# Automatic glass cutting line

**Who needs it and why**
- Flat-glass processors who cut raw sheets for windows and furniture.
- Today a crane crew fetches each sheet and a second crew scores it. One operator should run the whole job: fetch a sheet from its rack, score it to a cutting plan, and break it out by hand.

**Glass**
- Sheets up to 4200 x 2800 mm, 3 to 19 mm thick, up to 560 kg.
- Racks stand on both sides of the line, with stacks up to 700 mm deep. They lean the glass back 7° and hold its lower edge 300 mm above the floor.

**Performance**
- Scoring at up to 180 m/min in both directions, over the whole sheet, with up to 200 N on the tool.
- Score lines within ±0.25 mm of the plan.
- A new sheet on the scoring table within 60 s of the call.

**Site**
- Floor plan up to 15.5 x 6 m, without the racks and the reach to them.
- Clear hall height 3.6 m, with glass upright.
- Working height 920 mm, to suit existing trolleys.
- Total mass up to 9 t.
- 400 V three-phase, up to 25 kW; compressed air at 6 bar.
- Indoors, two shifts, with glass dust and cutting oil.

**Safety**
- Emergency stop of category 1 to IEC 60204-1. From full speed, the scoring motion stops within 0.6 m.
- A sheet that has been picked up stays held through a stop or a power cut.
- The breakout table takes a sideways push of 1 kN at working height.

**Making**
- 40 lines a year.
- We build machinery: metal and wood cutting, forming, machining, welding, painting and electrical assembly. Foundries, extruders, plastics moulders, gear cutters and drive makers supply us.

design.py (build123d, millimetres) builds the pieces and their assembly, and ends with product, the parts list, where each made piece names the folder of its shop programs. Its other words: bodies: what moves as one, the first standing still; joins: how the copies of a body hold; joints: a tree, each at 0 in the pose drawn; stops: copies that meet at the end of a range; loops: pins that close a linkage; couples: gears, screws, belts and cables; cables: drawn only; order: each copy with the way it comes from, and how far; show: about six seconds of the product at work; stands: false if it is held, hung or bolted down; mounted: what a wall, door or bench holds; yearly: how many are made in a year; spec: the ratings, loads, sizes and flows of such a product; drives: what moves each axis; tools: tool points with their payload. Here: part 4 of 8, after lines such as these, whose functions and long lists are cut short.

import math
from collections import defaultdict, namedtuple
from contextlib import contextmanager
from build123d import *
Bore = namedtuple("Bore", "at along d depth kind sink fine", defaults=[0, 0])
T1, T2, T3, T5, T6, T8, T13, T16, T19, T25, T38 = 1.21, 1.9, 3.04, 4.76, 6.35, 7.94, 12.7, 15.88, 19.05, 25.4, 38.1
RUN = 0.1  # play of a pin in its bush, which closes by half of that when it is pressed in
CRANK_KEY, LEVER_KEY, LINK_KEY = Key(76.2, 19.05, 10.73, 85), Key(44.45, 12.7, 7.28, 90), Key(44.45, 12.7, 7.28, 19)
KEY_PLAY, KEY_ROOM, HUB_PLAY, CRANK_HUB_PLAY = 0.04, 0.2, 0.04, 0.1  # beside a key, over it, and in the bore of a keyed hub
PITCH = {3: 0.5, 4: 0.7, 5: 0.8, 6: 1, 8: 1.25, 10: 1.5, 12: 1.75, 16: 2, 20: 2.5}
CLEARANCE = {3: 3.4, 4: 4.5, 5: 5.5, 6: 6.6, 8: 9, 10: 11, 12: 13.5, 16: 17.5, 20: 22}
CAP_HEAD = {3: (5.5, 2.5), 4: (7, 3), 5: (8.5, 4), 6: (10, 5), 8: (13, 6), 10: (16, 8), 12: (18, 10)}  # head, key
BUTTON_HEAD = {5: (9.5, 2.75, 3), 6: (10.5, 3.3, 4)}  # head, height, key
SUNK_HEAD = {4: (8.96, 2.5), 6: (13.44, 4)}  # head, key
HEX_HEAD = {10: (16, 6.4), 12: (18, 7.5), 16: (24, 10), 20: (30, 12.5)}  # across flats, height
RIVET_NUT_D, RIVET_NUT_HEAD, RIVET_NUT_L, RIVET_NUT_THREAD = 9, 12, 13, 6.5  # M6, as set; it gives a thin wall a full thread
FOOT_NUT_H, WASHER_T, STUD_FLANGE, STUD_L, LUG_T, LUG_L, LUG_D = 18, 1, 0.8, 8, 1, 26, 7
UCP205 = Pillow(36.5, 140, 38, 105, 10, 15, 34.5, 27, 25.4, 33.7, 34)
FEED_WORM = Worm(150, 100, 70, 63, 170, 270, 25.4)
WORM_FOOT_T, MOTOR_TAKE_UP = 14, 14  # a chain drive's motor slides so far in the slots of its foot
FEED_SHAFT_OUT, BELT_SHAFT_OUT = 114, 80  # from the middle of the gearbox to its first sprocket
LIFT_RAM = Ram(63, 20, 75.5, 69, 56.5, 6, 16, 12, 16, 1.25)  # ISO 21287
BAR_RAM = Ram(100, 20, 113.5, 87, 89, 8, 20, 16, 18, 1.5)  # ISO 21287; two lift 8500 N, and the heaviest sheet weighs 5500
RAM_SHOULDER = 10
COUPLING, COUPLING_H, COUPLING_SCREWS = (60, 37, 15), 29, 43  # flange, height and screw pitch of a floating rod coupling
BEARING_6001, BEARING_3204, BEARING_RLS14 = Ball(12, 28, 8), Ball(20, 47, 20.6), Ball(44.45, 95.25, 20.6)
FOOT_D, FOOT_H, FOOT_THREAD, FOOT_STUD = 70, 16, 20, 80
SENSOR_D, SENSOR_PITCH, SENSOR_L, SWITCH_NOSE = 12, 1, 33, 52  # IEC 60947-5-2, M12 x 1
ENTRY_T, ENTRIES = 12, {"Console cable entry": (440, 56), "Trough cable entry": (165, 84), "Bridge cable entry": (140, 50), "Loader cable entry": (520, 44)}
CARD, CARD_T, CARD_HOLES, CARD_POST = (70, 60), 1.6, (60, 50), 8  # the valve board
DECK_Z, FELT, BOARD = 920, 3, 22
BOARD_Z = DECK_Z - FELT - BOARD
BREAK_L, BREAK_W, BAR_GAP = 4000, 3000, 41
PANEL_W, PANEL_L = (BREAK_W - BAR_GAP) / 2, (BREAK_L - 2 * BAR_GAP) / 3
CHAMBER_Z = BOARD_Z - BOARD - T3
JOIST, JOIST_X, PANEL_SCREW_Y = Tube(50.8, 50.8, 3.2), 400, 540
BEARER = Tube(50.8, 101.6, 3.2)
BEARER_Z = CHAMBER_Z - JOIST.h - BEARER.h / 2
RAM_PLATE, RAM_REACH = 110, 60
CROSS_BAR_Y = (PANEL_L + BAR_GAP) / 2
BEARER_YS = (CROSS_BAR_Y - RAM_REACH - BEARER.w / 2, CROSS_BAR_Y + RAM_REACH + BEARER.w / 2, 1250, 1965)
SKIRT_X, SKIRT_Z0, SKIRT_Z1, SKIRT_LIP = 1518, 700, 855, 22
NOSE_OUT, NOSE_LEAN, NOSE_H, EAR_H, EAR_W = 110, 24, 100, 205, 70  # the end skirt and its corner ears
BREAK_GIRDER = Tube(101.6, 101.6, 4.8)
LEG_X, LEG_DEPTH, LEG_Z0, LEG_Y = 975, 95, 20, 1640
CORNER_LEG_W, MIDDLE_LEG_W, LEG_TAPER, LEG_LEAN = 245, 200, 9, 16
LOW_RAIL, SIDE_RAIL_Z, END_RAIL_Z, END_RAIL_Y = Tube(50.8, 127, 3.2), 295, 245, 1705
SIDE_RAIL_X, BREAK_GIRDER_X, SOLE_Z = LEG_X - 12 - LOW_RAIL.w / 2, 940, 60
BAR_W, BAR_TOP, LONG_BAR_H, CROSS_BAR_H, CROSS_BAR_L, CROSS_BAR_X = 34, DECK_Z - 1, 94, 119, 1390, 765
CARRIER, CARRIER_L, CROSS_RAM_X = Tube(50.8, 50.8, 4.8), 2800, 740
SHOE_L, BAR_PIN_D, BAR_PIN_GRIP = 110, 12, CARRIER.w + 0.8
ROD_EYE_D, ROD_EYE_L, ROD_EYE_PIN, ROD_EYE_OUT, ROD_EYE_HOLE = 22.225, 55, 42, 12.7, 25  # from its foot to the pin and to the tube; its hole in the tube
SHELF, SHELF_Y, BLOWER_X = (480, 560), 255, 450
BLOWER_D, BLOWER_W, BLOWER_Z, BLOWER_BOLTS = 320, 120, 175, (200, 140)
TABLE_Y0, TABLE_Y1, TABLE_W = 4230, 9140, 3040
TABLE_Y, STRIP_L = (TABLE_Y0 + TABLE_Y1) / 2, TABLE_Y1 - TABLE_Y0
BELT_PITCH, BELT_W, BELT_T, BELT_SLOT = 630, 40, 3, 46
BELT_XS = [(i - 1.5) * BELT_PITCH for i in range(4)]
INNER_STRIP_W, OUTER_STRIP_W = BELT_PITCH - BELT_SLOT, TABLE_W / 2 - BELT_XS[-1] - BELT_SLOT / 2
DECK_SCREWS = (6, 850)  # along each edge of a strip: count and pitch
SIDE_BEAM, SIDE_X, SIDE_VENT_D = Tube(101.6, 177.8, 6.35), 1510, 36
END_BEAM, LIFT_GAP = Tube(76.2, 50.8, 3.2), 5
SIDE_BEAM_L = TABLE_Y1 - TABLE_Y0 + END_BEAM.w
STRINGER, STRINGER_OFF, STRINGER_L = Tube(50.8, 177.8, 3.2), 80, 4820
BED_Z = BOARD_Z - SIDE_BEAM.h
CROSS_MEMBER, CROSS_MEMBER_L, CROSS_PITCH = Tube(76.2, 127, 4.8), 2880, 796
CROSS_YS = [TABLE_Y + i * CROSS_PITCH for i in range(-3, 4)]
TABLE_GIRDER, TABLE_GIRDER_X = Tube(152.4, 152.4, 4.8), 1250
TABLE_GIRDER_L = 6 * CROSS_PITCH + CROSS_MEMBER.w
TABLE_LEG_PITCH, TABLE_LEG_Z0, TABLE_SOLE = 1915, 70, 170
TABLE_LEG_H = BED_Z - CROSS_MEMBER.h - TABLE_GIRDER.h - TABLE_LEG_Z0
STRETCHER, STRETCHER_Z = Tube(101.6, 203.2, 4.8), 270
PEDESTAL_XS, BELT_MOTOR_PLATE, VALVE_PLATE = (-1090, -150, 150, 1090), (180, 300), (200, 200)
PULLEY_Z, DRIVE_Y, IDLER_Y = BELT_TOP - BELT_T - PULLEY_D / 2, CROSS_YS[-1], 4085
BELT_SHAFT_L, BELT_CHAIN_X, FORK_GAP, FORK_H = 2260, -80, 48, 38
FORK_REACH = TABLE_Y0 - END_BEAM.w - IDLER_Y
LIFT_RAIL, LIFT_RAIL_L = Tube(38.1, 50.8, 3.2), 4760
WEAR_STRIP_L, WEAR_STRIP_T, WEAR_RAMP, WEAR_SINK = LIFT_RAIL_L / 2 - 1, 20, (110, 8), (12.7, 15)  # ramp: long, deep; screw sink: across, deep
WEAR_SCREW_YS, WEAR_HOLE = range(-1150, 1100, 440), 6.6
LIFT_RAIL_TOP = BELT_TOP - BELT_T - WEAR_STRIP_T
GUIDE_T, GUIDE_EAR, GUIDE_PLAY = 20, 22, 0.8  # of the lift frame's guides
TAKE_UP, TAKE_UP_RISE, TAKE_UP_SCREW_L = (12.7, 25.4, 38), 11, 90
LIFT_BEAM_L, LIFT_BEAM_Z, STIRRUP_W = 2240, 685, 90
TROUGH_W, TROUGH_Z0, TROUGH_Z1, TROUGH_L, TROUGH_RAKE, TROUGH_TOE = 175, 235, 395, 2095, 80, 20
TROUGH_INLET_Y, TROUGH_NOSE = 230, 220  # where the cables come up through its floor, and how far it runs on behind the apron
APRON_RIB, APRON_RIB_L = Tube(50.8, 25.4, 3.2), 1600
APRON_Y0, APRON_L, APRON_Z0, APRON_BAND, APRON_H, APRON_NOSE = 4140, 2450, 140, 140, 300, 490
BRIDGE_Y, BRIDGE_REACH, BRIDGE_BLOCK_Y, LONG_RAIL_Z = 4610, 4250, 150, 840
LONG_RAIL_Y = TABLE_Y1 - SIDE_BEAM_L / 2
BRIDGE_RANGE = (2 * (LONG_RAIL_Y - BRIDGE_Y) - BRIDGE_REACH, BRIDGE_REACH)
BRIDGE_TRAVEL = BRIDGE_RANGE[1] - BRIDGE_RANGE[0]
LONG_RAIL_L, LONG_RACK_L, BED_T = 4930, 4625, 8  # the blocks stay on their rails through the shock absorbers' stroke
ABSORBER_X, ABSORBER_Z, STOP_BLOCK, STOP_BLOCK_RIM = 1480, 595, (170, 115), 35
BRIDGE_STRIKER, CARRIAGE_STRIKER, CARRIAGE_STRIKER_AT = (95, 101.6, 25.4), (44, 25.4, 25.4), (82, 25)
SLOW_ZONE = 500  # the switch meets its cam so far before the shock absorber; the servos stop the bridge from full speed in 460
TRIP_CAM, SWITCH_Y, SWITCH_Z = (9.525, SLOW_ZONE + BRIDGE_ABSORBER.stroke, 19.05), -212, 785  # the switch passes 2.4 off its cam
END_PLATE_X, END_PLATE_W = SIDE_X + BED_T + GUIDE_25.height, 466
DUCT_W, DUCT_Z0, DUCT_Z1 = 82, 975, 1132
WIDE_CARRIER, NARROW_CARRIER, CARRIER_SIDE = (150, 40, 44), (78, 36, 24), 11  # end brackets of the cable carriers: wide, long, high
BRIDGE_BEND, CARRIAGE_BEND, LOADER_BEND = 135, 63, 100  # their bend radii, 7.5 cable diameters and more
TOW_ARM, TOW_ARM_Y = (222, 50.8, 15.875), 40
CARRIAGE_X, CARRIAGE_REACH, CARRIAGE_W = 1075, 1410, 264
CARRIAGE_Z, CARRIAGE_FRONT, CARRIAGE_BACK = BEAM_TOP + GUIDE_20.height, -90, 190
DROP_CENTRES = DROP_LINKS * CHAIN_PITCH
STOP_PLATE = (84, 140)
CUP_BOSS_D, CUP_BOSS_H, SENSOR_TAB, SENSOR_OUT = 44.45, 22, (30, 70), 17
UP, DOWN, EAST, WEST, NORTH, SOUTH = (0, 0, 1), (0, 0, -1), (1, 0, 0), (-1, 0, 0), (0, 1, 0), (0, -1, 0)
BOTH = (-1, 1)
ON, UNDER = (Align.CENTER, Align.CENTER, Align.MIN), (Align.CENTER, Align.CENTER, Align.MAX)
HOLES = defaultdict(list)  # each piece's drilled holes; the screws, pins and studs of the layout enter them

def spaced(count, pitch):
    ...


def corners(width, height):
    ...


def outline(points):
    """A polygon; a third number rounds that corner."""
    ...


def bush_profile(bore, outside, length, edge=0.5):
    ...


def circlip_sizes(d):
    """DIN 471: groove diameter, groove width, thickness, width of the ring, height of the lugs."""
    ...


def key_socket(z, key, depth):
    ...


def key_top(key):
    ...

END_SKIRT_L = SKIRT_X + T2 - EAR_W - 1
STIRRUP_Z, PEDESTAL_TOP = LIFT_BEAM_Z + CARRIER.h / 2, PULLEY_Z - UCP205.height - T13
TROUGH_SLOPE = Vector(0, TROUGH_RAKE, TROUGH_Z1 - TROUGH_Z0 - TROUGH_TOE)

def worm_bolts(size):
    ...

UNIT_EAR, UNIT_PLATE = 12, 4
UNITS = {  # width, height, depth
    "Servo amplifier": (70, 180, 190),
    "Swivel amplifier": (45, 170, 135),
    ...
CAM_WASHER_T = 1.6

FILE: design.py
def make_cam_washer():
    with BuildPart() as part:
        Cylinder(9, CAM_WASHER_T, align=ON)
        Hole(3.2)
    return part.part


def make_washer():
    with BuildPart() as part:
        Cylinder(5, WASHER_T, align=ON)
        Hole(2.65)
    return part.part


def make_cap_screw(d, length):
    head, key = CAP_HEAD[d]
    with BuildPart() as part:
        Cylinder(head / 2, d, align=ON)
        Cylinder(d / 2, length, align=UNDER)
        key_socket(d, key, 0.55 * d)
    return part.part

def make_button_screw(d, length):
    head, height, key = BUTTON_HEAD[d]
    with BuildPart() as part:
        revolve(Plane.XZ * outline([(0, 0), (head / 2, 0), (head / 2, 0.5), (0.42 * head, 0.55 * height), (0.24 * head, height), (0, height)]), Axis.Z)
        Cylinder(d / 2, length, align=UNDER)
        key_socket(height, key, 0.6 * height)
    return part.part


def make_countersunk_screw(d, length):
    head, key = SUNK_HEAD[d]
    with BuildPart() as part:
        Cone(d / 2, head / 2, (head - d) / 2, align=UNDER)
        Cylinder(d / 2, length, align=UNDER)
        key_socket(0, key, 0.4 * d)
    return part.part


def make_bolt(d, length):
    flats, height = HEX_HEAD[d]
    with BuildPart() as part:
        with BuildSketch():
            RegularPolygon(flats / 2, 6, major_radius=False)
        extrude(amount=height)
        Cylinder(d / 2, length, align=UNDER)
    return part.part


def make_wood_screw(d, length):
    with BuildPart() as part:
        Cone(d / 2, d, d / 2, align=UNDER)
        Cylinder(d / 2, length, align=UNDER)
        key_socket(0, 4, 2.4)
    return part.part


def make_set_screw(d, length):
    with BuildPart() as part:
        Cylinder(d / 2, length, align=UNDER)
        key_socket(0, d / 2, d / 2)
    return part.part


def make_spring_pin(d, length):
    with BuildPart() as part:
        revolve(Plane.XZ * outline(bush_profile(0.6 * d, d, length)), Axis.Z)
    return part.part


def square_key(key):
    """Along Y, as it lies in its seat on top of the shaft."""
    with BuildPart() as part:
        with Locations((0, 0, key_top(key))):
            Box(key.side - KEY_PLAY, key.length, key.side, align=UNDER)
        chamfer(part.edges().filter_by(Axis.Y), 0.5)
    return part.part


def make_crank_key():
    return square_key(CRANK_KEY)


def make_lever_key():
    return square_key(LEVER_KEY)


def make_link_key():
    return square_key(LINK_KEY)


def circlip(d):
    groove, _, thickness, width, lug = circlip_sizes(d)
    with BuildPart() as part:
        with BuildSketch():
            with Locations((0, 0.2 * width)):
                Circle(groove / 2 + 0.8 * width)
            Rectangle(3 * lug, groove, align=(Align.CENTER, Align.MAX))
            Circle(groove / 2 + lug, mode=Mode.INTERSECT)
            Circle(groove / 2, mode=Mode.SUBTRACT)
            Rectangle(0.9 * lug, groove, align=(Align.CENTER, Align.MAX), mode=Mode.SUBTRACT)
            with Locations(*[(side * lug, -math.sqrt((groove + lug) ** 2 / 4 - lug**2)) for side in BOTH]):
                Circle(0.22 * lug, mode=Mode.SUBTRACT)
        extrude(amount=thickness)
    return part.part


def make_circlip_12():
    return circlip(12)


def make_circlip_16():
    return circlip(16)


def make_circlip_20():
    return circlip(20)


def make_circlip_35():
    return circlip(35)


# ---------------------------------------------------------------- Layout: where each copy goes, in the order of assembly

TURN, FLIP, ALONG_X, ALONG_Y = Rot(0, 0, 180), Rot(180, 0, 0), Rot(0, 90, 0), Rot(-90, 0, 0)
PLACES, BODY = defaultdict(list), {}
ORDER, JOINS, JOINTS, STOPS, LOOPS, COUPLES, DRIVES = [], [], [], [], [], [], []
STEPS = [ORDER]
STANDARDS = {"Cap screw": "ISO4762 M", "Button screw": "ISO7380 M", "Countersunk screw": "ISO10642 M", "Bolt": "ISO4017 M",
             "Set screw": "ISO4026 M", "Wood screw": "WOOD "}
FASTENERS, EARTHS = {}, {}


def point(place, x=0, y=0, z=0):
    return [round(v, 4) for v in (place * Pos(x, y, z)).position]


def toward(place, way):
    return [round(v, 10) + 0.0 for v in (place * Pos(*way)).position - place.position]


def aim(x, y, z, way, x_way=None):
    return Plane((x, y, z), x_dir=x_way, z_dir=way).location


def halves(place):
    return [place, place * TURN]


def pattern(places, spots, z=0):
    return [place * Pos(x, y, z) for place in places for x, y in spots]


def place_of(copy):
    name, _, number = copy.rpartition("-")
    return PLACES[name][int(number) - 1]


def nearest(name, place):
    gaps = [(other.position - place.position).length for other in PLACES[name]]
    return f"{name}-{gaps.index(min(gaps)) + 1}"


def new_copy(name, place, body):
    PLACES[name].append(place)
    BODY[copy := f"{name}-{len(PLACES[name])}"] = body
    return copy


def step(copies, way, travel):
    STEPS[-1].append({"put": copies, "from": list(way), "travel": travel})


def by_way_of(*moves):
    """The last step's further moves, outward."""
    last = STEPS[-1][-1]
    way, travel = last.pop("from"), last.pop("travel")
    last["path"] = [[travel * v for v in way], *map(list, moves)]


def put(name, places, way=UP, travel=300, body="frame"):
    """Copies of a piece; each comes in along its own direction `way`."""
    copies, ways = [], defaultdict(list)
    for i, place in enumerate(places):
        copies.append(new_copy(name, place, body if isinstance(body, str) else body[i]))
        ways[tuple(toward(place, way))].append(copies[-1])
    for direction, together in ways.items():
        step(together, direction, travel)
    return copies


def put_unit(parts, way, travel=300):
    """The fixed and the moving parts of one bought unit, as (name, place, body)."""
    copies = [new_copy(*part) for part in parts]
    step(copies, toward(parts[0][1], way), travel)
    return copies


def lay(name, place, body, how="threaded"):
    """A cast bed, or a belt or chain that is closed in its place; the endless swivel belt is slipped over its pulleys instead"""
    STEPS[-1].append({"put": [copy := new_copy(name, place, body)], "in_place": how})
    return copy


@contextmanager
def built_aside(name, way=UP, travel=1000):
    STEPS.append([])
    yield
    steps = STEPS.pop()
    STEPS[-1].append({"group": name, "steps": steps})
    step(["@" + name], way, travel)


def join(how, copies, *names):
    """Joins each copy to the nearest copy of each named piece."""
    JOINS.extend([copy, nearest(name, place_of(copy)), how] for copy in copies for name in names)
    return copies


def join_all(how, copies, others):
    JOINS.extend([copy, other, how] for copy in copies for other in others)
    return copies


def drill(name, places, d, depth, kind="plain", sink=0, fine=0):
    """Enters a hole under each place in the nearest copy of the piece."""
    for place in places:
        local = place_of(nearest(name, place)).inverse() * place
        hole = Bore(tuple(point(local)), tuple(toward(local, DOWN)), d, round(depth, 2), kind, sink, fine)
        gaps = [(Vector(hole.at) - Vector(other.at), other) for other in HOLES[name]]
        if not any(gap.cross(Vector(other.along)).length < 0.01 and gap.length < other.depth + 0.1 for gap, other in gaps):
            HOLES[name].append(hole)


def screws(kind, d, length, places, through, into, clear=5, wall=0):
    """Screws with their heads on the places: clearance holes in `through` (piece: thickness; None if it has them),
    threads in `into`, tapped right through if its `wall` is given."""
    name, grip = f"{kind} {'' if kind == 'Wood screw' else 'M'}{d}x{length}", 0
    FASTENERS[name] = {"bought": f"{STANDARDS[kind]}{d}x{length}"}
    for piece, thickness in through.items():
        sink = 0 if grip else SUNK_HEAD[d][0] if kind == "Countersunk screw" else 2 * d * (kind == "Wood screw")
        if piece:
            drill(piece, pattern(places, [(0, 0)], -grip), CLEARANCE[d], thickness + 1, sink=sink)
        grip += thickness
    if kind == "Wood screw":
        drill(into, pattern(places, [(0, 0)], -grip), round(0.7 * d, 1), length - grip + 2)
    elif into != "Rivet nut":
        grip -= 2.5 * (kind == "Set screw")  # its top may lie under the face
        drill(into, pattern(places, [(0, 0)], -grip), d, max(length - grip, wall) + 2 * PITCH[d], "tapped")
    return put(name, places, UP, length + clear, [BODY[nearest(into, place)] for place in places])


def rivet_nuts(heads, grip, into):
    """Set in a thin wall, `grip` under the heads of the screws that will follow."""
    seats = pattern(heads, [(0, 0)], -grip)
    drill(into, seats, RIVET_NUT_D, T6, sink=RIVET_NUT_HEAD)
    join("crimp", put("Rivet nut", seats, UP, 30, BODY[nearest(into, seats[0])]), into)  # drawn up with a setting tool


def earth_point(name, place, onto, body="frame"):
    """A stud on bare metal, with the lug of its own earth lead."""
    EARTHS[name] = place * Pos(LUG_L, 0, STUD_FLANGE + LUG_D / 2)
    join("weld", put("Earth stud", [place], UP, 20, body), onto)
    put("Earth lug", [place * Pos(0, 0, STUD_FLANGE)], UP, 20, body)
    put("Earth nut", [place * Pos(0, 0, STUD_FLANGE + LUG_T)], UP, 20, body)


def mount_entry(name, place, onto):
    put(name, [place], UP, 20, BODY[nearest(onto, place)])
    screws("Cap screw", 3, 16, pattern([place], [(x, 0) for x in spaced(2, ENTRIES[name][0] - 14)], ENTRY_T), {name: ENTRY_T}, onto)


def carrier_end(name, size, place, onto):
    """The end bracket of a cable carrier, screwed down through its sides."""
    put(name, [place], UP, 40, BODY[nearest(onto, place)])
    screws("Cap screw", 4, size[2] + 6, pattern([place], [(x, 0) for x in spaced(2, size[0] - CARRIER_SIDE)], size[2]), {name: size[2]}, onto)


def cross_pin(d, length, place, hub, shaft, clear=5):
    """An ISO 8752 spring pin through a hub and its shaft."""
    FASTENERS[name := f"Spring pin {d}x{length}"] = {"bought": f"spring pin ISO 8752 {d} x {length}", "material": "spring steel", "finish": "blackened steel"}
    for piece in (hub, shaft):
        drill(piece, [place * Pos(0, 0, length / 2 + 3)], d, length + 6)
    return join("press", put(name, [place], UP, length + clear, BODY[nearest(hub, place)]), hub, shaft)


def key_screws(key, d, length, places, hub):
    """A set screw in each hub presses on its key, which lies over the place, and holds both along the shaft."""
    screws("Set screw", d, length, pattern(places, [(0, 0)], key_top(key) + length), {}, hub)


def joint(name, kind, on, place, axis, span=None, **more):
    """The joint that moves the body of the same name."""
    JOINTS.append({"name": name, "type": kind, "on": on, "moves": name, "at": point(place), "axis": toward(place, axis), **({"range": list(span)} if span else {}), **more})


def drive(name, by, rated, peak, speed, brake=False):
    DRIVES.append({"joint": name, "by": by, "rated": rated, "peak": peak, "speed": speed, "brake": brake})


def levelling_feet(soles, name):
    drill(name, [sole * FLIP for sole in soles], FOOT_THREAD, T25 + 2 * PITCH[FOOT_THREAD], "tapped")
    for sole in soles:
        with built_aside(f"foot {len(PLACES['Levelling foot']) + 1} with its lock nut", DOWN, 100):
            put("Levelling foot", [Pos(*point(sole)[:2], FOOT_H) * FLIP])
            put("Foot nut", [sole * Pos(0, 0, -FOOT_NUT_H)])


def bar_cylinder_plates(rams, between):
    for ram in rams:
        join_all("weld", put("Bar cylinder plate", [ram], UP, 200), [nearest(between, ram * Pos(0, side * (RAM_REACH + BEARER.w / 2), 0)) for side in BOTH])


def rod_eyes(rams, tube, body):
    """An eye over each cylinder, pinned across a tube that lies along X."""
    for foot in pattern(rams, [(0, 0)], RAM_SHOULDER):
        drill(tube, [foot * Pos(0, 0, ROD_EYE_OUT) * FLIP], ROD_EYE_HOLE, T6)
        put("Rod eye", [foot * Pos(0, 0, ROD_EYE_L / 2)], DOWN, 100, body)
        drill("Rod eye", [foot * aim(0, ROD_EYE_D / 2, ROD_EYE_PIN, NORTH)], BAR_PIN_D + RUN, ROD_EYE_D + 1)
        drill(tube, [foot * aim(0, -CARRIER.w / 2, ROD_EYE_PIN, SOUTH)], BAR_PIN_D, CARRIER.w + 3, "reamed")
        pin, = join("press", put("Bar pin", [foot * aim(0, -CARRIER.w / 2, ROD_EYE_PIN, NORTH)], DOWN, 100, body), tube)
        clip_on(pin, BAR_PIN_D, BAR_PIN_GRIP)


def lift_cylinders(kind, size, screw_l, rams, plate, load, body, out=0):
    """Air cylinders under their plates, their rods so far `out`; the rods lift the load directly, without levers"""
    drill(load, [ram * Pos(0, 0, RAM_SHOULDER + out) * FLIP for ram in rams], size.stud, size.stud_l + 3 * size.pitch, "tapped", fine=size.pitch)
    units = [put_unit([(f"{kind} cylinder", ram, "frame"), (f"{kind} piston", ram * Pos(0, 0, out), body)], DOWN, 120) for ram in rams]
    heads = pattern([ram * FLIP for ram in rams], corners(size.holes, size.holes), size.length)
    screws("Cap screw", size.screw, screw_l, heads, {f"{kind} cylinder": size.length}, plate, wall=T8)
    joint(body, "slide", "frame", rams[0], UP, (-out, size.stroke - out))
    push = round(len(rams) * 0.6 * math.pi * size.bore**2 / 4)  # at 6 bar
    drive(body, units[0], round(0.9 * push), round(0.96 * push), 60)  # all the cylinders, less their springs; "by" names only the first


def pillow(place, on, body, way, travel):
    ring = put_unit([("Pillow block", place, on), ("Pillow block ring", place * ALONG_Y, body)], way, travel)[1]
    return [ring]


def pillow_bolts(places):
    """The blocks are shimmed into line; the shims are left out"""
    heads = pattern(places, [(x, 0) for x in spaced(2, UCP205.bolts)], UCP205.foot - UCP205.height)
    screws("Bolt", UCP205.bolt, 25, heads, {"Pillow block": UCP205.foot}, "Post cap", wall=T13)


def worm_screws(place, size, name, into):
    screws("Cap screw", 10, 25, pattern([place], worm_bolts(size), WORM_FOOT_T - size.foot), {name: WORM_FOOT_T}, into, wall=T13)


def chain_gearmotor(name, middle, turn, sprocket_name, overhangs, on, body, onto, torque):
    """A gearmotor whose shaft points to -X, with its sprockets; its inverter is set to this torque."""
    case = middle * Rot(0, 0, turn)
    with built_aside(name.lower(), UP, 600):
        unit = put_unit([(name, case, on), (f"{name} shaft", middle * Rot(0, -90, 0), body)], UP)
        sprockets = [put(sprocket_name, [middle * Pos(-out, 0, 0) * ALONG_X], DOWN, 100, body)[0] for out in overhangs]
    worm_screws(case, FEED_WORM, name, onto)
    joint(body, "hinge", on, middle, EAST)
    drive(body, unit, torque, 1.5 * torque, 560)
    return join_all("press", sprockets, unit[1:])


def mount_units(name, places, onto, height=None):
    """Cased units, each on two screws."""
    copies = put(name, places, UP, 500, BODY[nearest(onto, places[0])])
    heads = pattern(places, [(0, y) for y in spaced(2, (height or UNITS[name][1]) + 2 * UNIT_EAR)], UNIT_PLATE)
    screws("Cap screw", 5, 10, heads, {name: UNIT_PLATE}, onto, wall=T19)
    return copies


def mount_board(place, onto):
    screw_in("Board post", pattern([place], corners(*CARD_HOLES)), onto, 3, 7)
    put("Valve board", [place * Pos(0, 0, CARD_POST)], UP, 500, BODY[nearest(onto, place)])
    screws("Cap screw", 3, 6, pattern([place], corners(*CARD_HOLES), CARD_POST + CARD_T), {None: CARD_T}, "Board post", 400)


def screw_in(name, places, into, d, depth, fine=0):
    drill(into, places, d, depth, "tapped", fine=fine)
    return put(name, places, UP, depth + 5, [BODY[nearest(into, place)] for place in places])


BREAKOUT = Pos(0, BREAK_L / 2, 0)
PANELS = pattern([BREAKOUT], [(x, y) for x in spaced(2, PANEL_W + BAR_GAP) for y in spaced(3, PANEL_L + BAR_GAP)])
BLOWERS = pattern(halves(BREAKOUT), [(-BLOWER_X, 0)], SIDE_RAIL_Z + JOIST.h / 2 + T8)
CARRIER_Z, SHOE_Z = BAR_TOP - CROSS_BAR_H - CARRIER.h, BAR_TOP - LONG_BAR_H - CARRIER.h
CROSS_RAMS = [pattern([half], [(x, CROSS_BAR_Y) for x in spaced(2, 2 * CROSS_RAM_X)], CARRIER_Z - ROD_EYE_OUT - RAM_SHOULDER) for half in halves(BREAKOUT)]
LONG_RAMS = pattern(halves(BREAKOUT), [(0, BEARER.w / 2 + RAM_REACH - BEARER_YS[2])], SHOE_Z - ROD_EYE_OUT - RAM_SHOULDER)
PEDALS = pattern([BREAKOUT], [(-1300, y + 650) for y in spaced(3, 300)])
BREAKOUT_STOP = BREAKOUT * aim(BEARER.w - SKIRT_X - 8, 650, BEARER_Z - (BEARER.h + STOP_PLATE[1]) / 2, WEST, SOUTH)  # over the pedals


def lay_out_breakout_table():
    sides, under = halves(BREAKOUT), BEARER_Z - BEARER.h / 2
    with built_aside("breakout frame"):
        girders = put("Breakout girder", pattern(sides, [(-BREAK_GIRDER_X, 0)], under - BREAK_GIRDER.h / 2))
        bearers = join_all("weld", put("Bearer", pattern(sides, [(0, y) for y in BEARER_YS], BEARER_Z)), girders)
        join_all("weld", put("Edge tube", pattern(sides, [(SKIRT_X - BEARER.w / 2, 0)], BEARER_Z), EAST), bearers)
        for half in sides:
            trimmers = put("Trimmer", pattern([half], [(x, (BEARER_YS[1] + BEARER_YS[2]) / 2) for x in spaced(2, 2 * RAM_REACH + BEARER.w)], BEARER_Z))
            join_all("weld", trimmers, [nearest("Bearer", half * Pos(0, y, BEARER_Z)) for y in BEARER_YS[1:3]])
        bar_cylinder_plates([*CROSS_RAMS[0], *CROSS_RAMS[1]], "Bearer")
        bar_cylinder_plates([ram * Rot(0, 0, 90) for ram in LONG_RAMS], "Trimmer")
        join("weld", put("Stop plate", [BREAKOUT_STOP], SOUTH), "Edge tube")
        for joist in put("Joist", pattern(PANELS, [(x, 0) for x in spaced(2, 2 * JOIST_X)], CHAMBER_Z - JOIST.h / 2)):
            join_all("weld", [joist], [b for b in bearers if abs(point(place_of(b))[1] - point(place_of(joist))[1]) < PANEL_L / 2])
        soles = []
        for name, y in (("Left corner leg", -LEG_Y), ("Middle leg", 0), ("Right corner leg", LEG_Y)):
            if y > 0:
                ends = [put("End rail", pattern(sides, [(x, END_RAIL_Y)], END_RAIL_Z), WEST) for x in spaced(2, T5 - LEG_X)]
            join("weld", put(name, pattern(sides, [(-LEG_X, y)], LEG_Z0), WEST), "Breakout girder")
            soles += pattern(sides, [((LEG_DEPTH + T5) / 2 - LEG_X, y)], SOLE_Z)
            join("weld", put("Leg sole", soles[-2:], EAST), name)
        middle = (LEG_Y + (MIDDLE_LEG_W - CORNER_LEG_W) / 2) / 2
        for name, y in (("Left corner leg", -middle), ("Right corner leg", middle)):
            join("weld", put("Side rail", pattern(sides, [(-SIDE_RAIL_X, y)], SIDE_RAIL_Z), WEST), name, "Middle leg")
        for left, right in zip(*ends):
            join_all("weld", join("weld", [right], "Right corner leg"), join("weld", [left], "Left corner leg"))
        rails = put("Shelf rail", pattern(sides, [(0, SHELF_Y)], SIDE_RAIL_Z), DOWN)
        for rail in rails:
            join_all("weld", [rail], [nearest("Side rail", place_of(rail) * Pos(side * LEG_X, 0, 0)) for side in BOTH])
        join_all("weld", put("Blower shelf", pattern(BLOWERS, [(0, 0)], -T8)), rails)
        earth_point("breakout table", BREAKOUT * aim(25, END_RAIL_Y, END_RAIL_Z - LOW_RAIL.h / 2, DOWN, NORTH), "End rail")
        levelling_feet(soles, "Leg sole")
    put("Blower", BLOWERS, UP, 40)
    screws("Cap screw", 8, 20, pattern(BLOWERS, corners(*BLOWER_BOLTS), 12), {"Blower": 12}, "Blower shelf")
    mount_units("Valve island", [BLOWERS[0] * Pos(-190, -120, 0)], "Blower shelf")
    for body, half, rams in zip(("rear bar", "front bar"), sides, CROSS_RAMS):
        with built_aside(body):
            put("Bar carrier", [half * Pos(0, CROSS_BAR_Y, CARRIER_Z + CARRIER.h / 2)], body=body)
            rod_eyes(rams, "Bar carrier", body)
            bars = pattern([half], [(side * CROSS_BAR_X, CROSS_BAR_Y) for side in BOTH], BAR_TOP - CROSS_BAR_H / 2)
            put("Cross breaking bar", bars, body=body)
            heads = pattern([bar * FLIP for bar in bars], [(x, 0) for x in spaced(2, 1000)], CROSS_BAR_H / 2 + CARRIER.h)
            screws("Wood screw", 6, 90, heads, {"Bar carrier": CARRIER.h}, "Cross breaking bar")
        lift_cylinders("Bar", BAR_RAM, 100, rams, "Bar cylinder plate", "Rod eye", body)
    with built_aside("long bar"):
        put("Long breaking bar", [BREAKOUT * Pos(0, 0, BAR_TOP - LONG_BAR_H / 2)], body="long bar")
        shoes = pattern(LONG_RAMS, [(0, 0)], RAM_SHOULDER + ROD_EYE_OUT + CARRIER.h / 2)
        put("Bar shoe", shoes, DOWN, body="long bar")
        heads = pattern([shoe * FLIP for shoe in shoes], [(0, y) for y in spaced(2, 74)], CARRIER.h / 2)
        screws("Wood screw", 6, 90, heads, {"Bar shoe": CARRIER.h}, "Long breaking bar")
        rod_eyes([ram * Rot(0, 0, 90) for ram in LONG_RAMS], "Bar shoe", "long bar")
    lift_cylinders("Bar", BAR_RAM, 100, LONG_RAMS, "Bar cylinder plate", "Rod eye", "long bar")
    heads = pattern(PANELS, corners(2 * JOIST_X, 2 * PANEL_SCREW_Y), BOARD_Z + BOARD)
    rivet_nuts(heads, 2 * BOARD + T3, "Joist")
    for i, panel in enumerate(PANELS, 1):
        with built_aside(f"chamber floor {i}"):
            put("Chamber floor", [panel * Pos(0, 0, CHAMBER_Z)])
            join("weld", put("Air spigot", [panel * Pos(0, 0, CHAMBER_Z)], DOWN), "Chamber floor")
    join("glue", put("Chamber rim", pattern(PANELS, [(0, 0)], BOARD_Z - BOARD)), "Chamber floor")  # which also seals the chamber
    join("glue", put("Air panel", pattern(PANELS, [(0, 0)], BOARD_Z)), "Chamber rim")
    screws("Countersunk screw", 6, 60, heads, {"Air panel": BOARD, "Chamber rim": BOARD, "Chamber floor": T3}, "Rivet nut")
    join("glue", put("Panel felt", pattern(PANELS, [(0, 0)], DECK_Z - FELT)), "Air panel")
    mount_units("Stop station", [BREAKOUT_STOP * Pos(0, 0, T6)], "Stop plate")
    skirts = pattern(sides, [(SKIRT_X, y) for y in spaced(3, BREAK_L / 3)])
    rivet_nuts(heads := [s * aim(T2, y, BEARER_Z, EAST) for s in skirts for y in spaced(2, 1000)], T2, "Edge tube")
    put("Side skirt", skirts, EAST)
    screws("Button screw", 6, 16, heads, {"Side skirt": T2}, "Rivet nut")
    for side, ear in zip(BOTH, ("Left skirt ear", "Right skirt ear")):
        skirt = Pos(side * (END_SKIRT_L / 2 + 1), -NOSE_OUT, under - T3)
        rivet_nuts(heads := [skirt * aim(x, NOSE_OUT + BREAK_L / 2 - BEARER_YS[-1], 0, DOWN) for x in spaced(3, 650)], T3, "Bearer")
        with built_aside(f"end skirt with {ear.lower()}", SOUTH):
            put("End skirt", [skirt])
            join("weld", put(ear, [Pos(side * (SKIRT_X + T2), -NOSE_OUT, under - T3)], (side, 0, 0)), "End skirt")
        screws("Button screw", 6, 16, heads, {"End skirt": T3}, "Rivet nut")
    put("Pedal", PEDALS)


TABLE = Pos(0, TABLE_Y, 0)
LIFT_BEAMS = [half * Pos(0, CROSS_MEMBER.w / 2 + RAM_REACH - bays * CROSS_PITCH, LIFT_BEAM_Z) for half, row in zip(halves(TABLE), ((3, 1), (1, 3))) for bays in row]
BELT_RAMS = pattern(LIFT_BEAMS, [(x, 0) for x in spaced(2, 2 * BELT_PITCH)], -CARRIER.h / 2 - COUPLING_H - RAM_SHOULDER - LIFT_RAM.stroke)
BELT_MOTOR_X, BELT_MOTOR_Z = BELT_CHAIN_X + BELT_SHAFT_OUT, LIFT_BEAM_Z - CARRIER.h / 2 + FEED_WORM.foot
TABLE_ISLAND = Pos(610, CROSS_YS[-2] + 110, BED_Z - CROSS_MEMBER.h)
BELT_MOTOR_Y = DRIVE_Y - math.sqrt(DROP_CENTRES**2 - (PULLEY_Z - BELT_MOTOR_Z) ** 2)
TROUGH_X = TABLE_GIRDER_X + TABLE_GIRDER.w / 2
BRIDGE_CARRIER = [Pos(TROUGH_X + TROUGH_W / 2 - 3.3, y, TROUGH_Z0 + T3 + z) for y, z in ((TABLE_Y + 70, 0), (BRIDGE_Y + TOW_ARM_Y, 2 * BRIDGE_BEND))]  # its fixed and its towed end
ARRIVAL_TAB = Pos(PEDESTAL_XS[2], DRIVE_Y + UCP205.length / 2 + SENSOR_TAB[1] - SENSOR_TAB[0] / 2, PEDESTAL_TOP)  # its sensor sees the sheet arrive, and stops the belts behind its tail
RAIL_SEATS = [side * aim(SIDE_X + BED_T, 0, LONG_RAIL_Z, EAST, NORTH) for side in halves(Pos(0, LONG_RAIL_Y, 0))]
STOP_BLOCK_YS = [y - (CROSS_MEMBER.w + T19) / 2 for y in (CROSS_YS[0], CROSS_YS[-1])]


def lay_out_cutting_table():
    sides, under = halves(TABLE), BED_Z - CROSS_MEMBER.h
    with built_aside("cutting frame"):
        girders = put("Table girder", pattern(sides, [(TABLE_GIRDER_X, 0)], under - TABLE_GIRDER.h / 2))
        members = join_all("weld", put("Cross member", [Pos(0, y, under + CROSS_MEMBER.h / 2) for y in CROSS_YS]), girders)
        join("weld", put("Cylinder plate", pattern(BELT_RAMS, [(0, RAM_PLATE / 2 - RAM_REACH)]), UP, 200), "Cross member")
        legs = [(TABLE_GIRDER_X, y) for y in spaced(3, TABLE_LEG_PITCH)]
        join("weld", put("Table leg", pattern(sides, legs, TABLE_LEG_Z0 + TABLE_LEG_H / 2), DOWN), "Table girder")
        join("weld", put("Table sole", pattern(sides, legs, TABLE_LEG_Z0 - T25), DOWN), "Table leg")
        across = put("Cross stretcher", pattern([TABLE], [(0, y) for _, y in legs], STRETCHER_Z), NORTH)
        along = put("Long stretcher", pattern(sides, [(TABLE_GIRDER_X, y) for y in spaced(2, TABLE_LEG_PITCH)], STRETCHER_Z), EAST)
        for copies, (x, y) in ((across, (TABLE_GIRDER_X, 0)), (along, (0, TABLE_LEG_PITCH / 2))):
            for copy in copies:
                join_all("weld", [copy], [nearest("Table leg", place_of(copy) * Pos(end * x, end * y, 0)) for end in BOTH])
        join_all("weld", put("Valve plate", [Pos(point(TABLE_ISLAND)[0], CROSS_YS[-2] - CROSS_MEMBER.w / 2, under)], DOWN, 150), members[-2:-1])
        beams = join_all("weld", put("Side beam", pattern(halves(Pos(0, LONG_RAIL_Y, 0)), [(SIDE_X - SIDE_BEAM.w / 2, 0)], BED_Z + SIDE_BEAM.h / 2)), members)
        for name, end in (("Side beam", Pos(0, SIDE_BEAM_L / 2, 0) * ALONG_Y), ("Table girder", Pos(0, TABLE_GIRDER_L / 2, 0) * ALONG_Y), ("Cross member", Pos(CROSS_MEMBER_L / 2, 0, 0) * ALONG_X)):
            join("weld", put(f"{name} cap", [half * end for tube in PLACES[name] for half in halves(tube)]), name)
        stringers = [Pos(x + side * STRINGER_OFF, TABLE_Y0 + LIFT_GAP + STRINGER_L / 2, BED_Z + STRINGER.h / 2) for x in BELT_XS for side in BOTH]
        join_all("weld", put("Stringer", stringers), members)
        cams = [(SIDE_X + TRIP_CAM[0] / 2, SWITCH_Y + y) for y in spaced(2, BRIDGE_TRAVEL - 2 * SLOW_ZONE + TRIP_CAM[1])]
        join("weld", put("Trip cam", pattern(halves(Pos(0, LONG_RAIL_Y, 0)), cams, SWITCH_Z), EAST), "Side beam")
        earth_point("cutting table", TABLE * aim(TABLE_GIRDER_X, -482, STRETCHER_Z - STRETCHER.h / 2, DOWN, EAST), "Long stretcher")
        for y, member in zip(STOP_BLOCK_YS, (members[0], members[-1])):
            join_all("weld", put("Stop block", pattern(halves(Pos(0, y, 0)), [(ABSORBER_X, 0)], ABSORBER_Z), EAST), [member])
        levelling_feet(pattern(sides, legs, TABLE_LEG_Z0 - T25), "Table sole")
    mount_units("Valve island", [TABLE_ISLAND * Rot(0, 0, 90)], "Valve plate")


def lay_out_belt_lift():
    """The four belts, with their idlers, shaft and gearmotor, ride on one frame, which eight cylinders raise through the deck."""
    lift = "belt lift"
    for i, beam in enumerate(LIFT_BEAMS):
        with built_aside(f"lift beam {i + 1}", EAST, TABLE_W):
            tube = put("Lift beam", [beam], body=lift)
            join_all("weld", put("Lift beam cap", [end * Pos(LIFT_BEAM_L / 2, 0, 0) * ALONG_X for end in halves(beam)], body=lift), tube)
            if beam is LIFT_BEAMS[-1]:
                join_all("weld", put("Belt motor plate", [beam * TURN * Pos(BELT_MOTOR_X, CARRIER.w / 2, -CARRIER.h / 2)], DOWN, body=lift), tube)
            couplings = pattern(BELT_RAMS[2 * i:2 * i + 2], [(0, 0)], RAM_SHOULDER + LIFT_RAM.stroke)
            put("Rod coupling", couplings, DOWN, body=lift)
            heads = pattern([coupling * FLIP for coupling in couplings], [(x, 0) for x in spaced(2, COUPLING_SCREWS)], COUPLING[2] - COUPLING_H)
            screws("Cap screw", 6, 20, heads, {"Rod coupling": COUPLING[2]}, "Lift beam")
        join_all("weld", put("Stirrup", pattern([beam], [(x, 0) for x in BELT_XS], CARRIER.h / 2), body=lift), tube)
    join_all("weld", put("Bearing pedestal", [Pos(x, DRIVE_Y, 0) for x in PEDESTAL_XS], body=lift), tube)
    join("weld", put("Post cap", [Pos(x, DRIVE_Y, PEDESTAL_TOP) for x in PEDESTAL_XS], body=lift), "Bearing pedestal")
    rails = put("Lift rail", [Pos(x, TABLE_Y0 + LIFT_RAIL_L / 2, LIFT_RAIL_TOP - LIFT_RAIL.h / 2) for x in BELT_XS], body=lift)
    for rail, x in zip(rails, BELT_XS):
        join_all("weld", [rail], [nearest("Stirrup", Pos(x, 0, 0) * beam) for beam in LIFT_BEAMS])
    end = join_all("weld", put("End beam", [Pos(0, TABLE_Y0 - END_BEAM.w / 2, PULLEY_Z)], body=lift), rails)
    join("weld", put("Sensor tab", [ARRIVAL_TAB], body=lift), "Post cap")
    join_all("weld", put("Idler fork", [Pos(x + side * (FORK_GAP + T8) / 2, IDLER_Y, PULLEY_Z) for x in BELT_XS for side in BOTH], SOUTH, body=lift), end)
    strips = pattern([half for rail in rails for half in halves(place_of(rail))], [(0, (LIFT_RAIL_L - WEAR_STRIP_L) / 2)], LIFT_RAIL.h / 2)
    put("Wear strip", strips, body=lift)
    screws("Button screw", 5, 12, pattern(strips, [(0, y) for y in WEAR_SCREW_YS], WEAR_STRIP_T - WEAR_SINK[1]), {None: WEAR_STRIP_T - WEAR_SINK[1]}, "Lift rail")
    guides = pattern([beam * Pos(0, 0, -LIFT_RAM.stroke / 2) * Rot(0, turn, 0) for beam in LIFT_BEAMS[::3] for turn in (0, 180)], [(LIFT_BEAM_L / 2 + T3 + GUIDE_PLAY, -RAM_REACH)])
    for guide in guides:
        put("Lift guide", [guide], EAST, 100)
        by_way_of((0, 0, 400))
    screws("Cap screw", 6, 30, [guide * aim(x, GUIDE_EAR, 0, NORTH) for guide in guides for x in (50, 85)], {"Lift guide": GUIDE_EAR}, "Cross member")
    lift_cylinders("Lift", LIFT_RAM, 75, BELT_RAMS, "Cylinder plate", "Rod coupling", lift, LIFT_RAM.stroke)
    motor = Pos(BELT_MOTOR_X, BELT_MOTOR_Y, BELT_MOTOR_Z)
    pinion, = chain_gearmotor("Belt gearmotor", motor, -90, "Belt sprocket", [BELT_SHAFT_OUT], lift, "belt motor", "Belt motor plate", 125)
    shaft, pulleys = Pos(0, DRIVE_Y, PULLEY_Z), []
    with built_aside("belt shaft"):
        put("Belt shaft", [shaft], body="belts")
        for x in sorted([*BELT_XS, *PEDESTAL_XS, BELT_CHAIN_X]):
            seat = shaft * Pos(x, 0, 0)
            if x in BELT_XS:
                pulleys += join("press", put("Drive pulley", [seat * ALONG_X], UP, BELT_SHAFT_L, "belts"), "Belt shaft")
            elif x in PEDESTAL_XS:
                join("press", pillow(seat * Rot(0, 0, -90), lift, "belts", NORTH, BELT_SHAFT_L), "Belt shaft")
            else:
                wheel, = join("press", put("Belt sprocket", [seat * ALONG_X], UP, BELT_SHAFT_L, "belts"), "Belt shaft")
    pillow_bolts([shaft * Pos(x, 0, 0) * Rot(0, 0, -90) for x in PEDESTAL_XS])
    joint("belts", "hinge", lift, shaft, EAST)
    link = lay("Belt chain", aim(BELT_CHAIN_X, BELT_MOTOR_Y, BELT_MOTOR_Z, EAST, (0, DRIVE_Y - BELT_MOTOR_Y, PULLEY_Z - BELT_MOTOR_Z)), lift)
    COUPLES.append({"follows": "belts", "drive": "belt motor", "between": [wheel, pinion], "belt": link})
    for i, (x, pulley) in enumerate(zip(BELT_XS, pulleys), 1):
        seat, body = Pos(x, IDLER_Y, PULLEY_Z) * ALONG_X, f"idler {i}"
        with built_aside(body):
            idler, = put("Idler pulley", [seat], body=body)
            outer, inner = put_unit([("Idler bearing", seat, body), ("Idler bearing ring", seat, lift)], UP)
            JOINS.extend([[outer, idler, "press"], [inner, *put("Idler axle", [seat], DOWN, body=lift), "press"]])
            put("Idler spacer", [seat * Pos(0, 0, (FORK_GAP + BEARING_3204.width) / 4)], body=lift)
        blocks = pattern([Pos(x, IDLER_Y, PULLEY_Z)], [(side * ((FORK_GAP + TAKE_UP[0]) / 2 + T8), 0) for side in BOTH])
        put("Take up block", blocks, body=lift)
        screws("Cap screw", 8, 35, pattern([seat, seat * FLIP], [(0, 0)], FORK_GAP / 2 + T8 + TAKE_UP[0]), {"Take up block": TAKE_UP[0], None: T8}, "Idler axle")
        proud = TAKE_UP_SCREW_L - FORK_REACH
        heads = [block * aim(0, -proud, TAKE_UP_RISE, SOUTH) for block in blocks]
        drill("Take up block", pattern(heads, [(0, 0)], TAKE_UP[1] / 2 - proud), 6, TAKE_UP[1] + 2, "tapped")
        screws("Cap screw", 6, TAKE_UP_SCREW_L, heads, {None: proud - TAKE_UP[1] / 2}, "Take up block")
        joint(body, "hinge", lift, seat, UP)
        COUPLES.append({"follows": body, "drive": "belts", "between": [idler, pulley], "belt": lay("Table belt", aim(x, IDLER_Y, PULLEY_Z, EAST, NORTH), lift)})
    screw_in("Glass sensor", [ARRIVAL_TAB * FLIP], "Sensor tab", SENSOR_D, T6 + 4, SENSOR_PITCH)


def lay_out_deck():
    """The cutting table's five strips, its cable trough and its apron."""
    outer_x = (TABLE_W - OUTER_STRIP_W) / 2
    for name, x in [("Inner", x) for x in spaced(3, BELT_PITCH)] + [("Outer", side * outer_x) for side in BOTH]:
        board = TABLE * Pos(x, 0, BOARD_Z) * Rot(0, 0, 180 * (x < 0))
        reach = BELT_PITCH / 2 - STRINGER_OFF if name == "Inner" else outer_x - BELT_XS[-1] - STRINGER_OFF
        heads = pattern([board], [(side * reach, y) for side in BOTH for y in spaced(*DECK_SCREWS)], BOARD)
        thin = len(heads) if name == "Inner" else DECK_SCREWS[0]
        rivet_nuts(heads[:thin], BOARD, "Stringer")
        put(f"{name} deck board", [board])
        screws("Countersunk screw", 6, 35, heads[:thin], {f"{name} deck board": BOARD}, "Rivet nut")
        screws("Countersunk screw", 6, 30, heads[thin:], {f"{name} deck board": BOARD}, "Side beam")
        join("glue", put(f"{name} deck felt", [board * Pos(0, 0, BOARD)]), f"{name} deck board")
    apron = Pos(TROUGH_X + TROUGH_W + T3, APRON_Y0, APRON_Z0)
    for name, end in zip(("Front chain trough", "Rear chain trough"), BOTH):
        rivet_nuts(heads := [TABLE * aim(TROUGH_X + T3, end * y, TROUGH_Z1 - 30, EAST) for y in (35, TABLE_LEG_PITCH - 35)], T3, "Table leg")
        put(name, [TABLE * Pos(TROUGH_X, end / 2, TROUGH_Z0)], EAST)
        screws("Button screw", 6, 16, heads, {name: T3}, "Rivet nut")
    rake = Vector(TROUGH_X + TROUGH_W / 2, TROUGH_L + 0.5, TROUGH_Z1) - TROUGH_SLOPE / 2
    join("weld", put("Trough end", [TABLE * aim(*rake, (0, TROUGH_SLOPE.Z, -TROUGH_SLOPE.Y), EAST)]), "Rear chain trough")
    mount_entry("Trough cable entry", TABLE * aim(TROUGH_X + TROUGH_W / 2, TROUGH_INLET_Y, TROUGH_Z0, DOWN, EAST), "Rear chain trough")
    carrier_end("Bridge carrier end", WIDE_CARRIER, BRIDGE_CARRIER[0], "Rear chain trough")
    rivet_nuts(heads := [apron * aim(0, y, APRON_BAND - 20, EAST) for y in (600, 1450, 2300)], T3, "Front chain trough")
    with built_aside("apron with its rib", EAST):
        put("Apron", [apron])
        join("weld", put("Apron rib", [apron * Pos(-T3 - APRON_RIB.w / 2, APRON_RIB_L / 2 + 60, TROUGH_Z0 - APRON_Z0 - APRON_RIB.h / 2)], WEST), "Apron")
    screws("Button screw", 6, 16, heads, {"Apron": T3}, "Rivet nut")


BRIDGE = Pos(0, BRIDGE_Y, 0)

CARRIAGE = BRIDGE * Pos(CARRIAGE_X, 0, CARRIAGE_Z)
HEAD_BOARD, HEAD_VALVE = CARRIAGE * Pos(90, 138, T16), CARRIAGE * Pos(0, 135, T16)
CARRIAGE_CARRIER = [BRIDGE * Pos(x, CARRIAGE_BACK - T8 - NARROW_CARRIER[0] / 2, DUCT_Z0 + T2 + z) * Rot(0, 0, -90) for x, z in ((60, 0), (CARRIAGE_X + 32, 2 * CARRIAGE_BEND))]
SENSOR_BOX = BRIDGE * aim(END_PLATE_X + T16, -135, 935, EAST, UP)


def rail_screws(seat, guide, holes, length, name, into, blocks, shift, bed=0):
    """The blocks are slid along by `shift` for the screws that they cover."""
    grip, spots = guide.rail_h - guide.sink, [(seat.inverse() * place_of(block)).position.X for block in blocks]
    covered = [x for x in holes if any(abs(x - spot) < guide.block_l / 2 + guide.screw for spot in spots)]
    screws("Cap screw", guide.screw, length, pattern([seat], [(x, 0) for x in holes if x not in covered], grip), {name: grip, None: bed}, into, wall=T16)
    if covered:
        screws("Cap screw", guide.screw, length, pattern([seat], [(x, 0) for x in covered], grip), {name: grip, None: bed}, into, wall=T16)
        STEPS[-1][-1]["aside"] = {block: toward(seat, (shift, 0, 0)) for block in blocks}


def block_screws(blocks, guide, plate, name, length, washer=0):
    """The blocks' threads are only 1.2 to 1.3 diameters deep."""
    heads = pattern([place_of(block) for block in blocks], corners(guide.pitch_along, guide.pitch_across), guide.height + T16)
    if washer:
        put("Washer", heads, body=BODY[blocks[0]])
    screws("Cap screw", guide.thread, length, pattern(heads, [(0, 0)], washer), {None: washer, plate: T16}, name)


def lay_out_bridge_stops():
    """Two shock absorbers at each end take 660 J; the bridge has 420 J at the 1.8 m/s that the slow zones allow."""
    for end, at, y in zip(BOTH, BRIDGE_RANGE, STOP_BLOCK_YS):
        xs = spaced(2, 2 * ABSORBER_X)
        _, near = put("Bridge absorber", [aim(x, BRIDGE_Y + at + end * BRIDGE_STRIKER[1] / 2, ABSORBER_Z, (0, -end, 0)) for x in xs], DOWN, 200)
        for x in xs:
            for face in BOTH:
                put("Bridge absorber nut", [aim(x, y + face * T19 / 2, ABSORBER_Z, (0, -face, 0))], DOWN, 160)
                by_way_of((math.copysign(200, x), 0, 0))
        STOPS.append({"joint": "bridge", "at": at, "between": ["Bridge striker-1", near]})
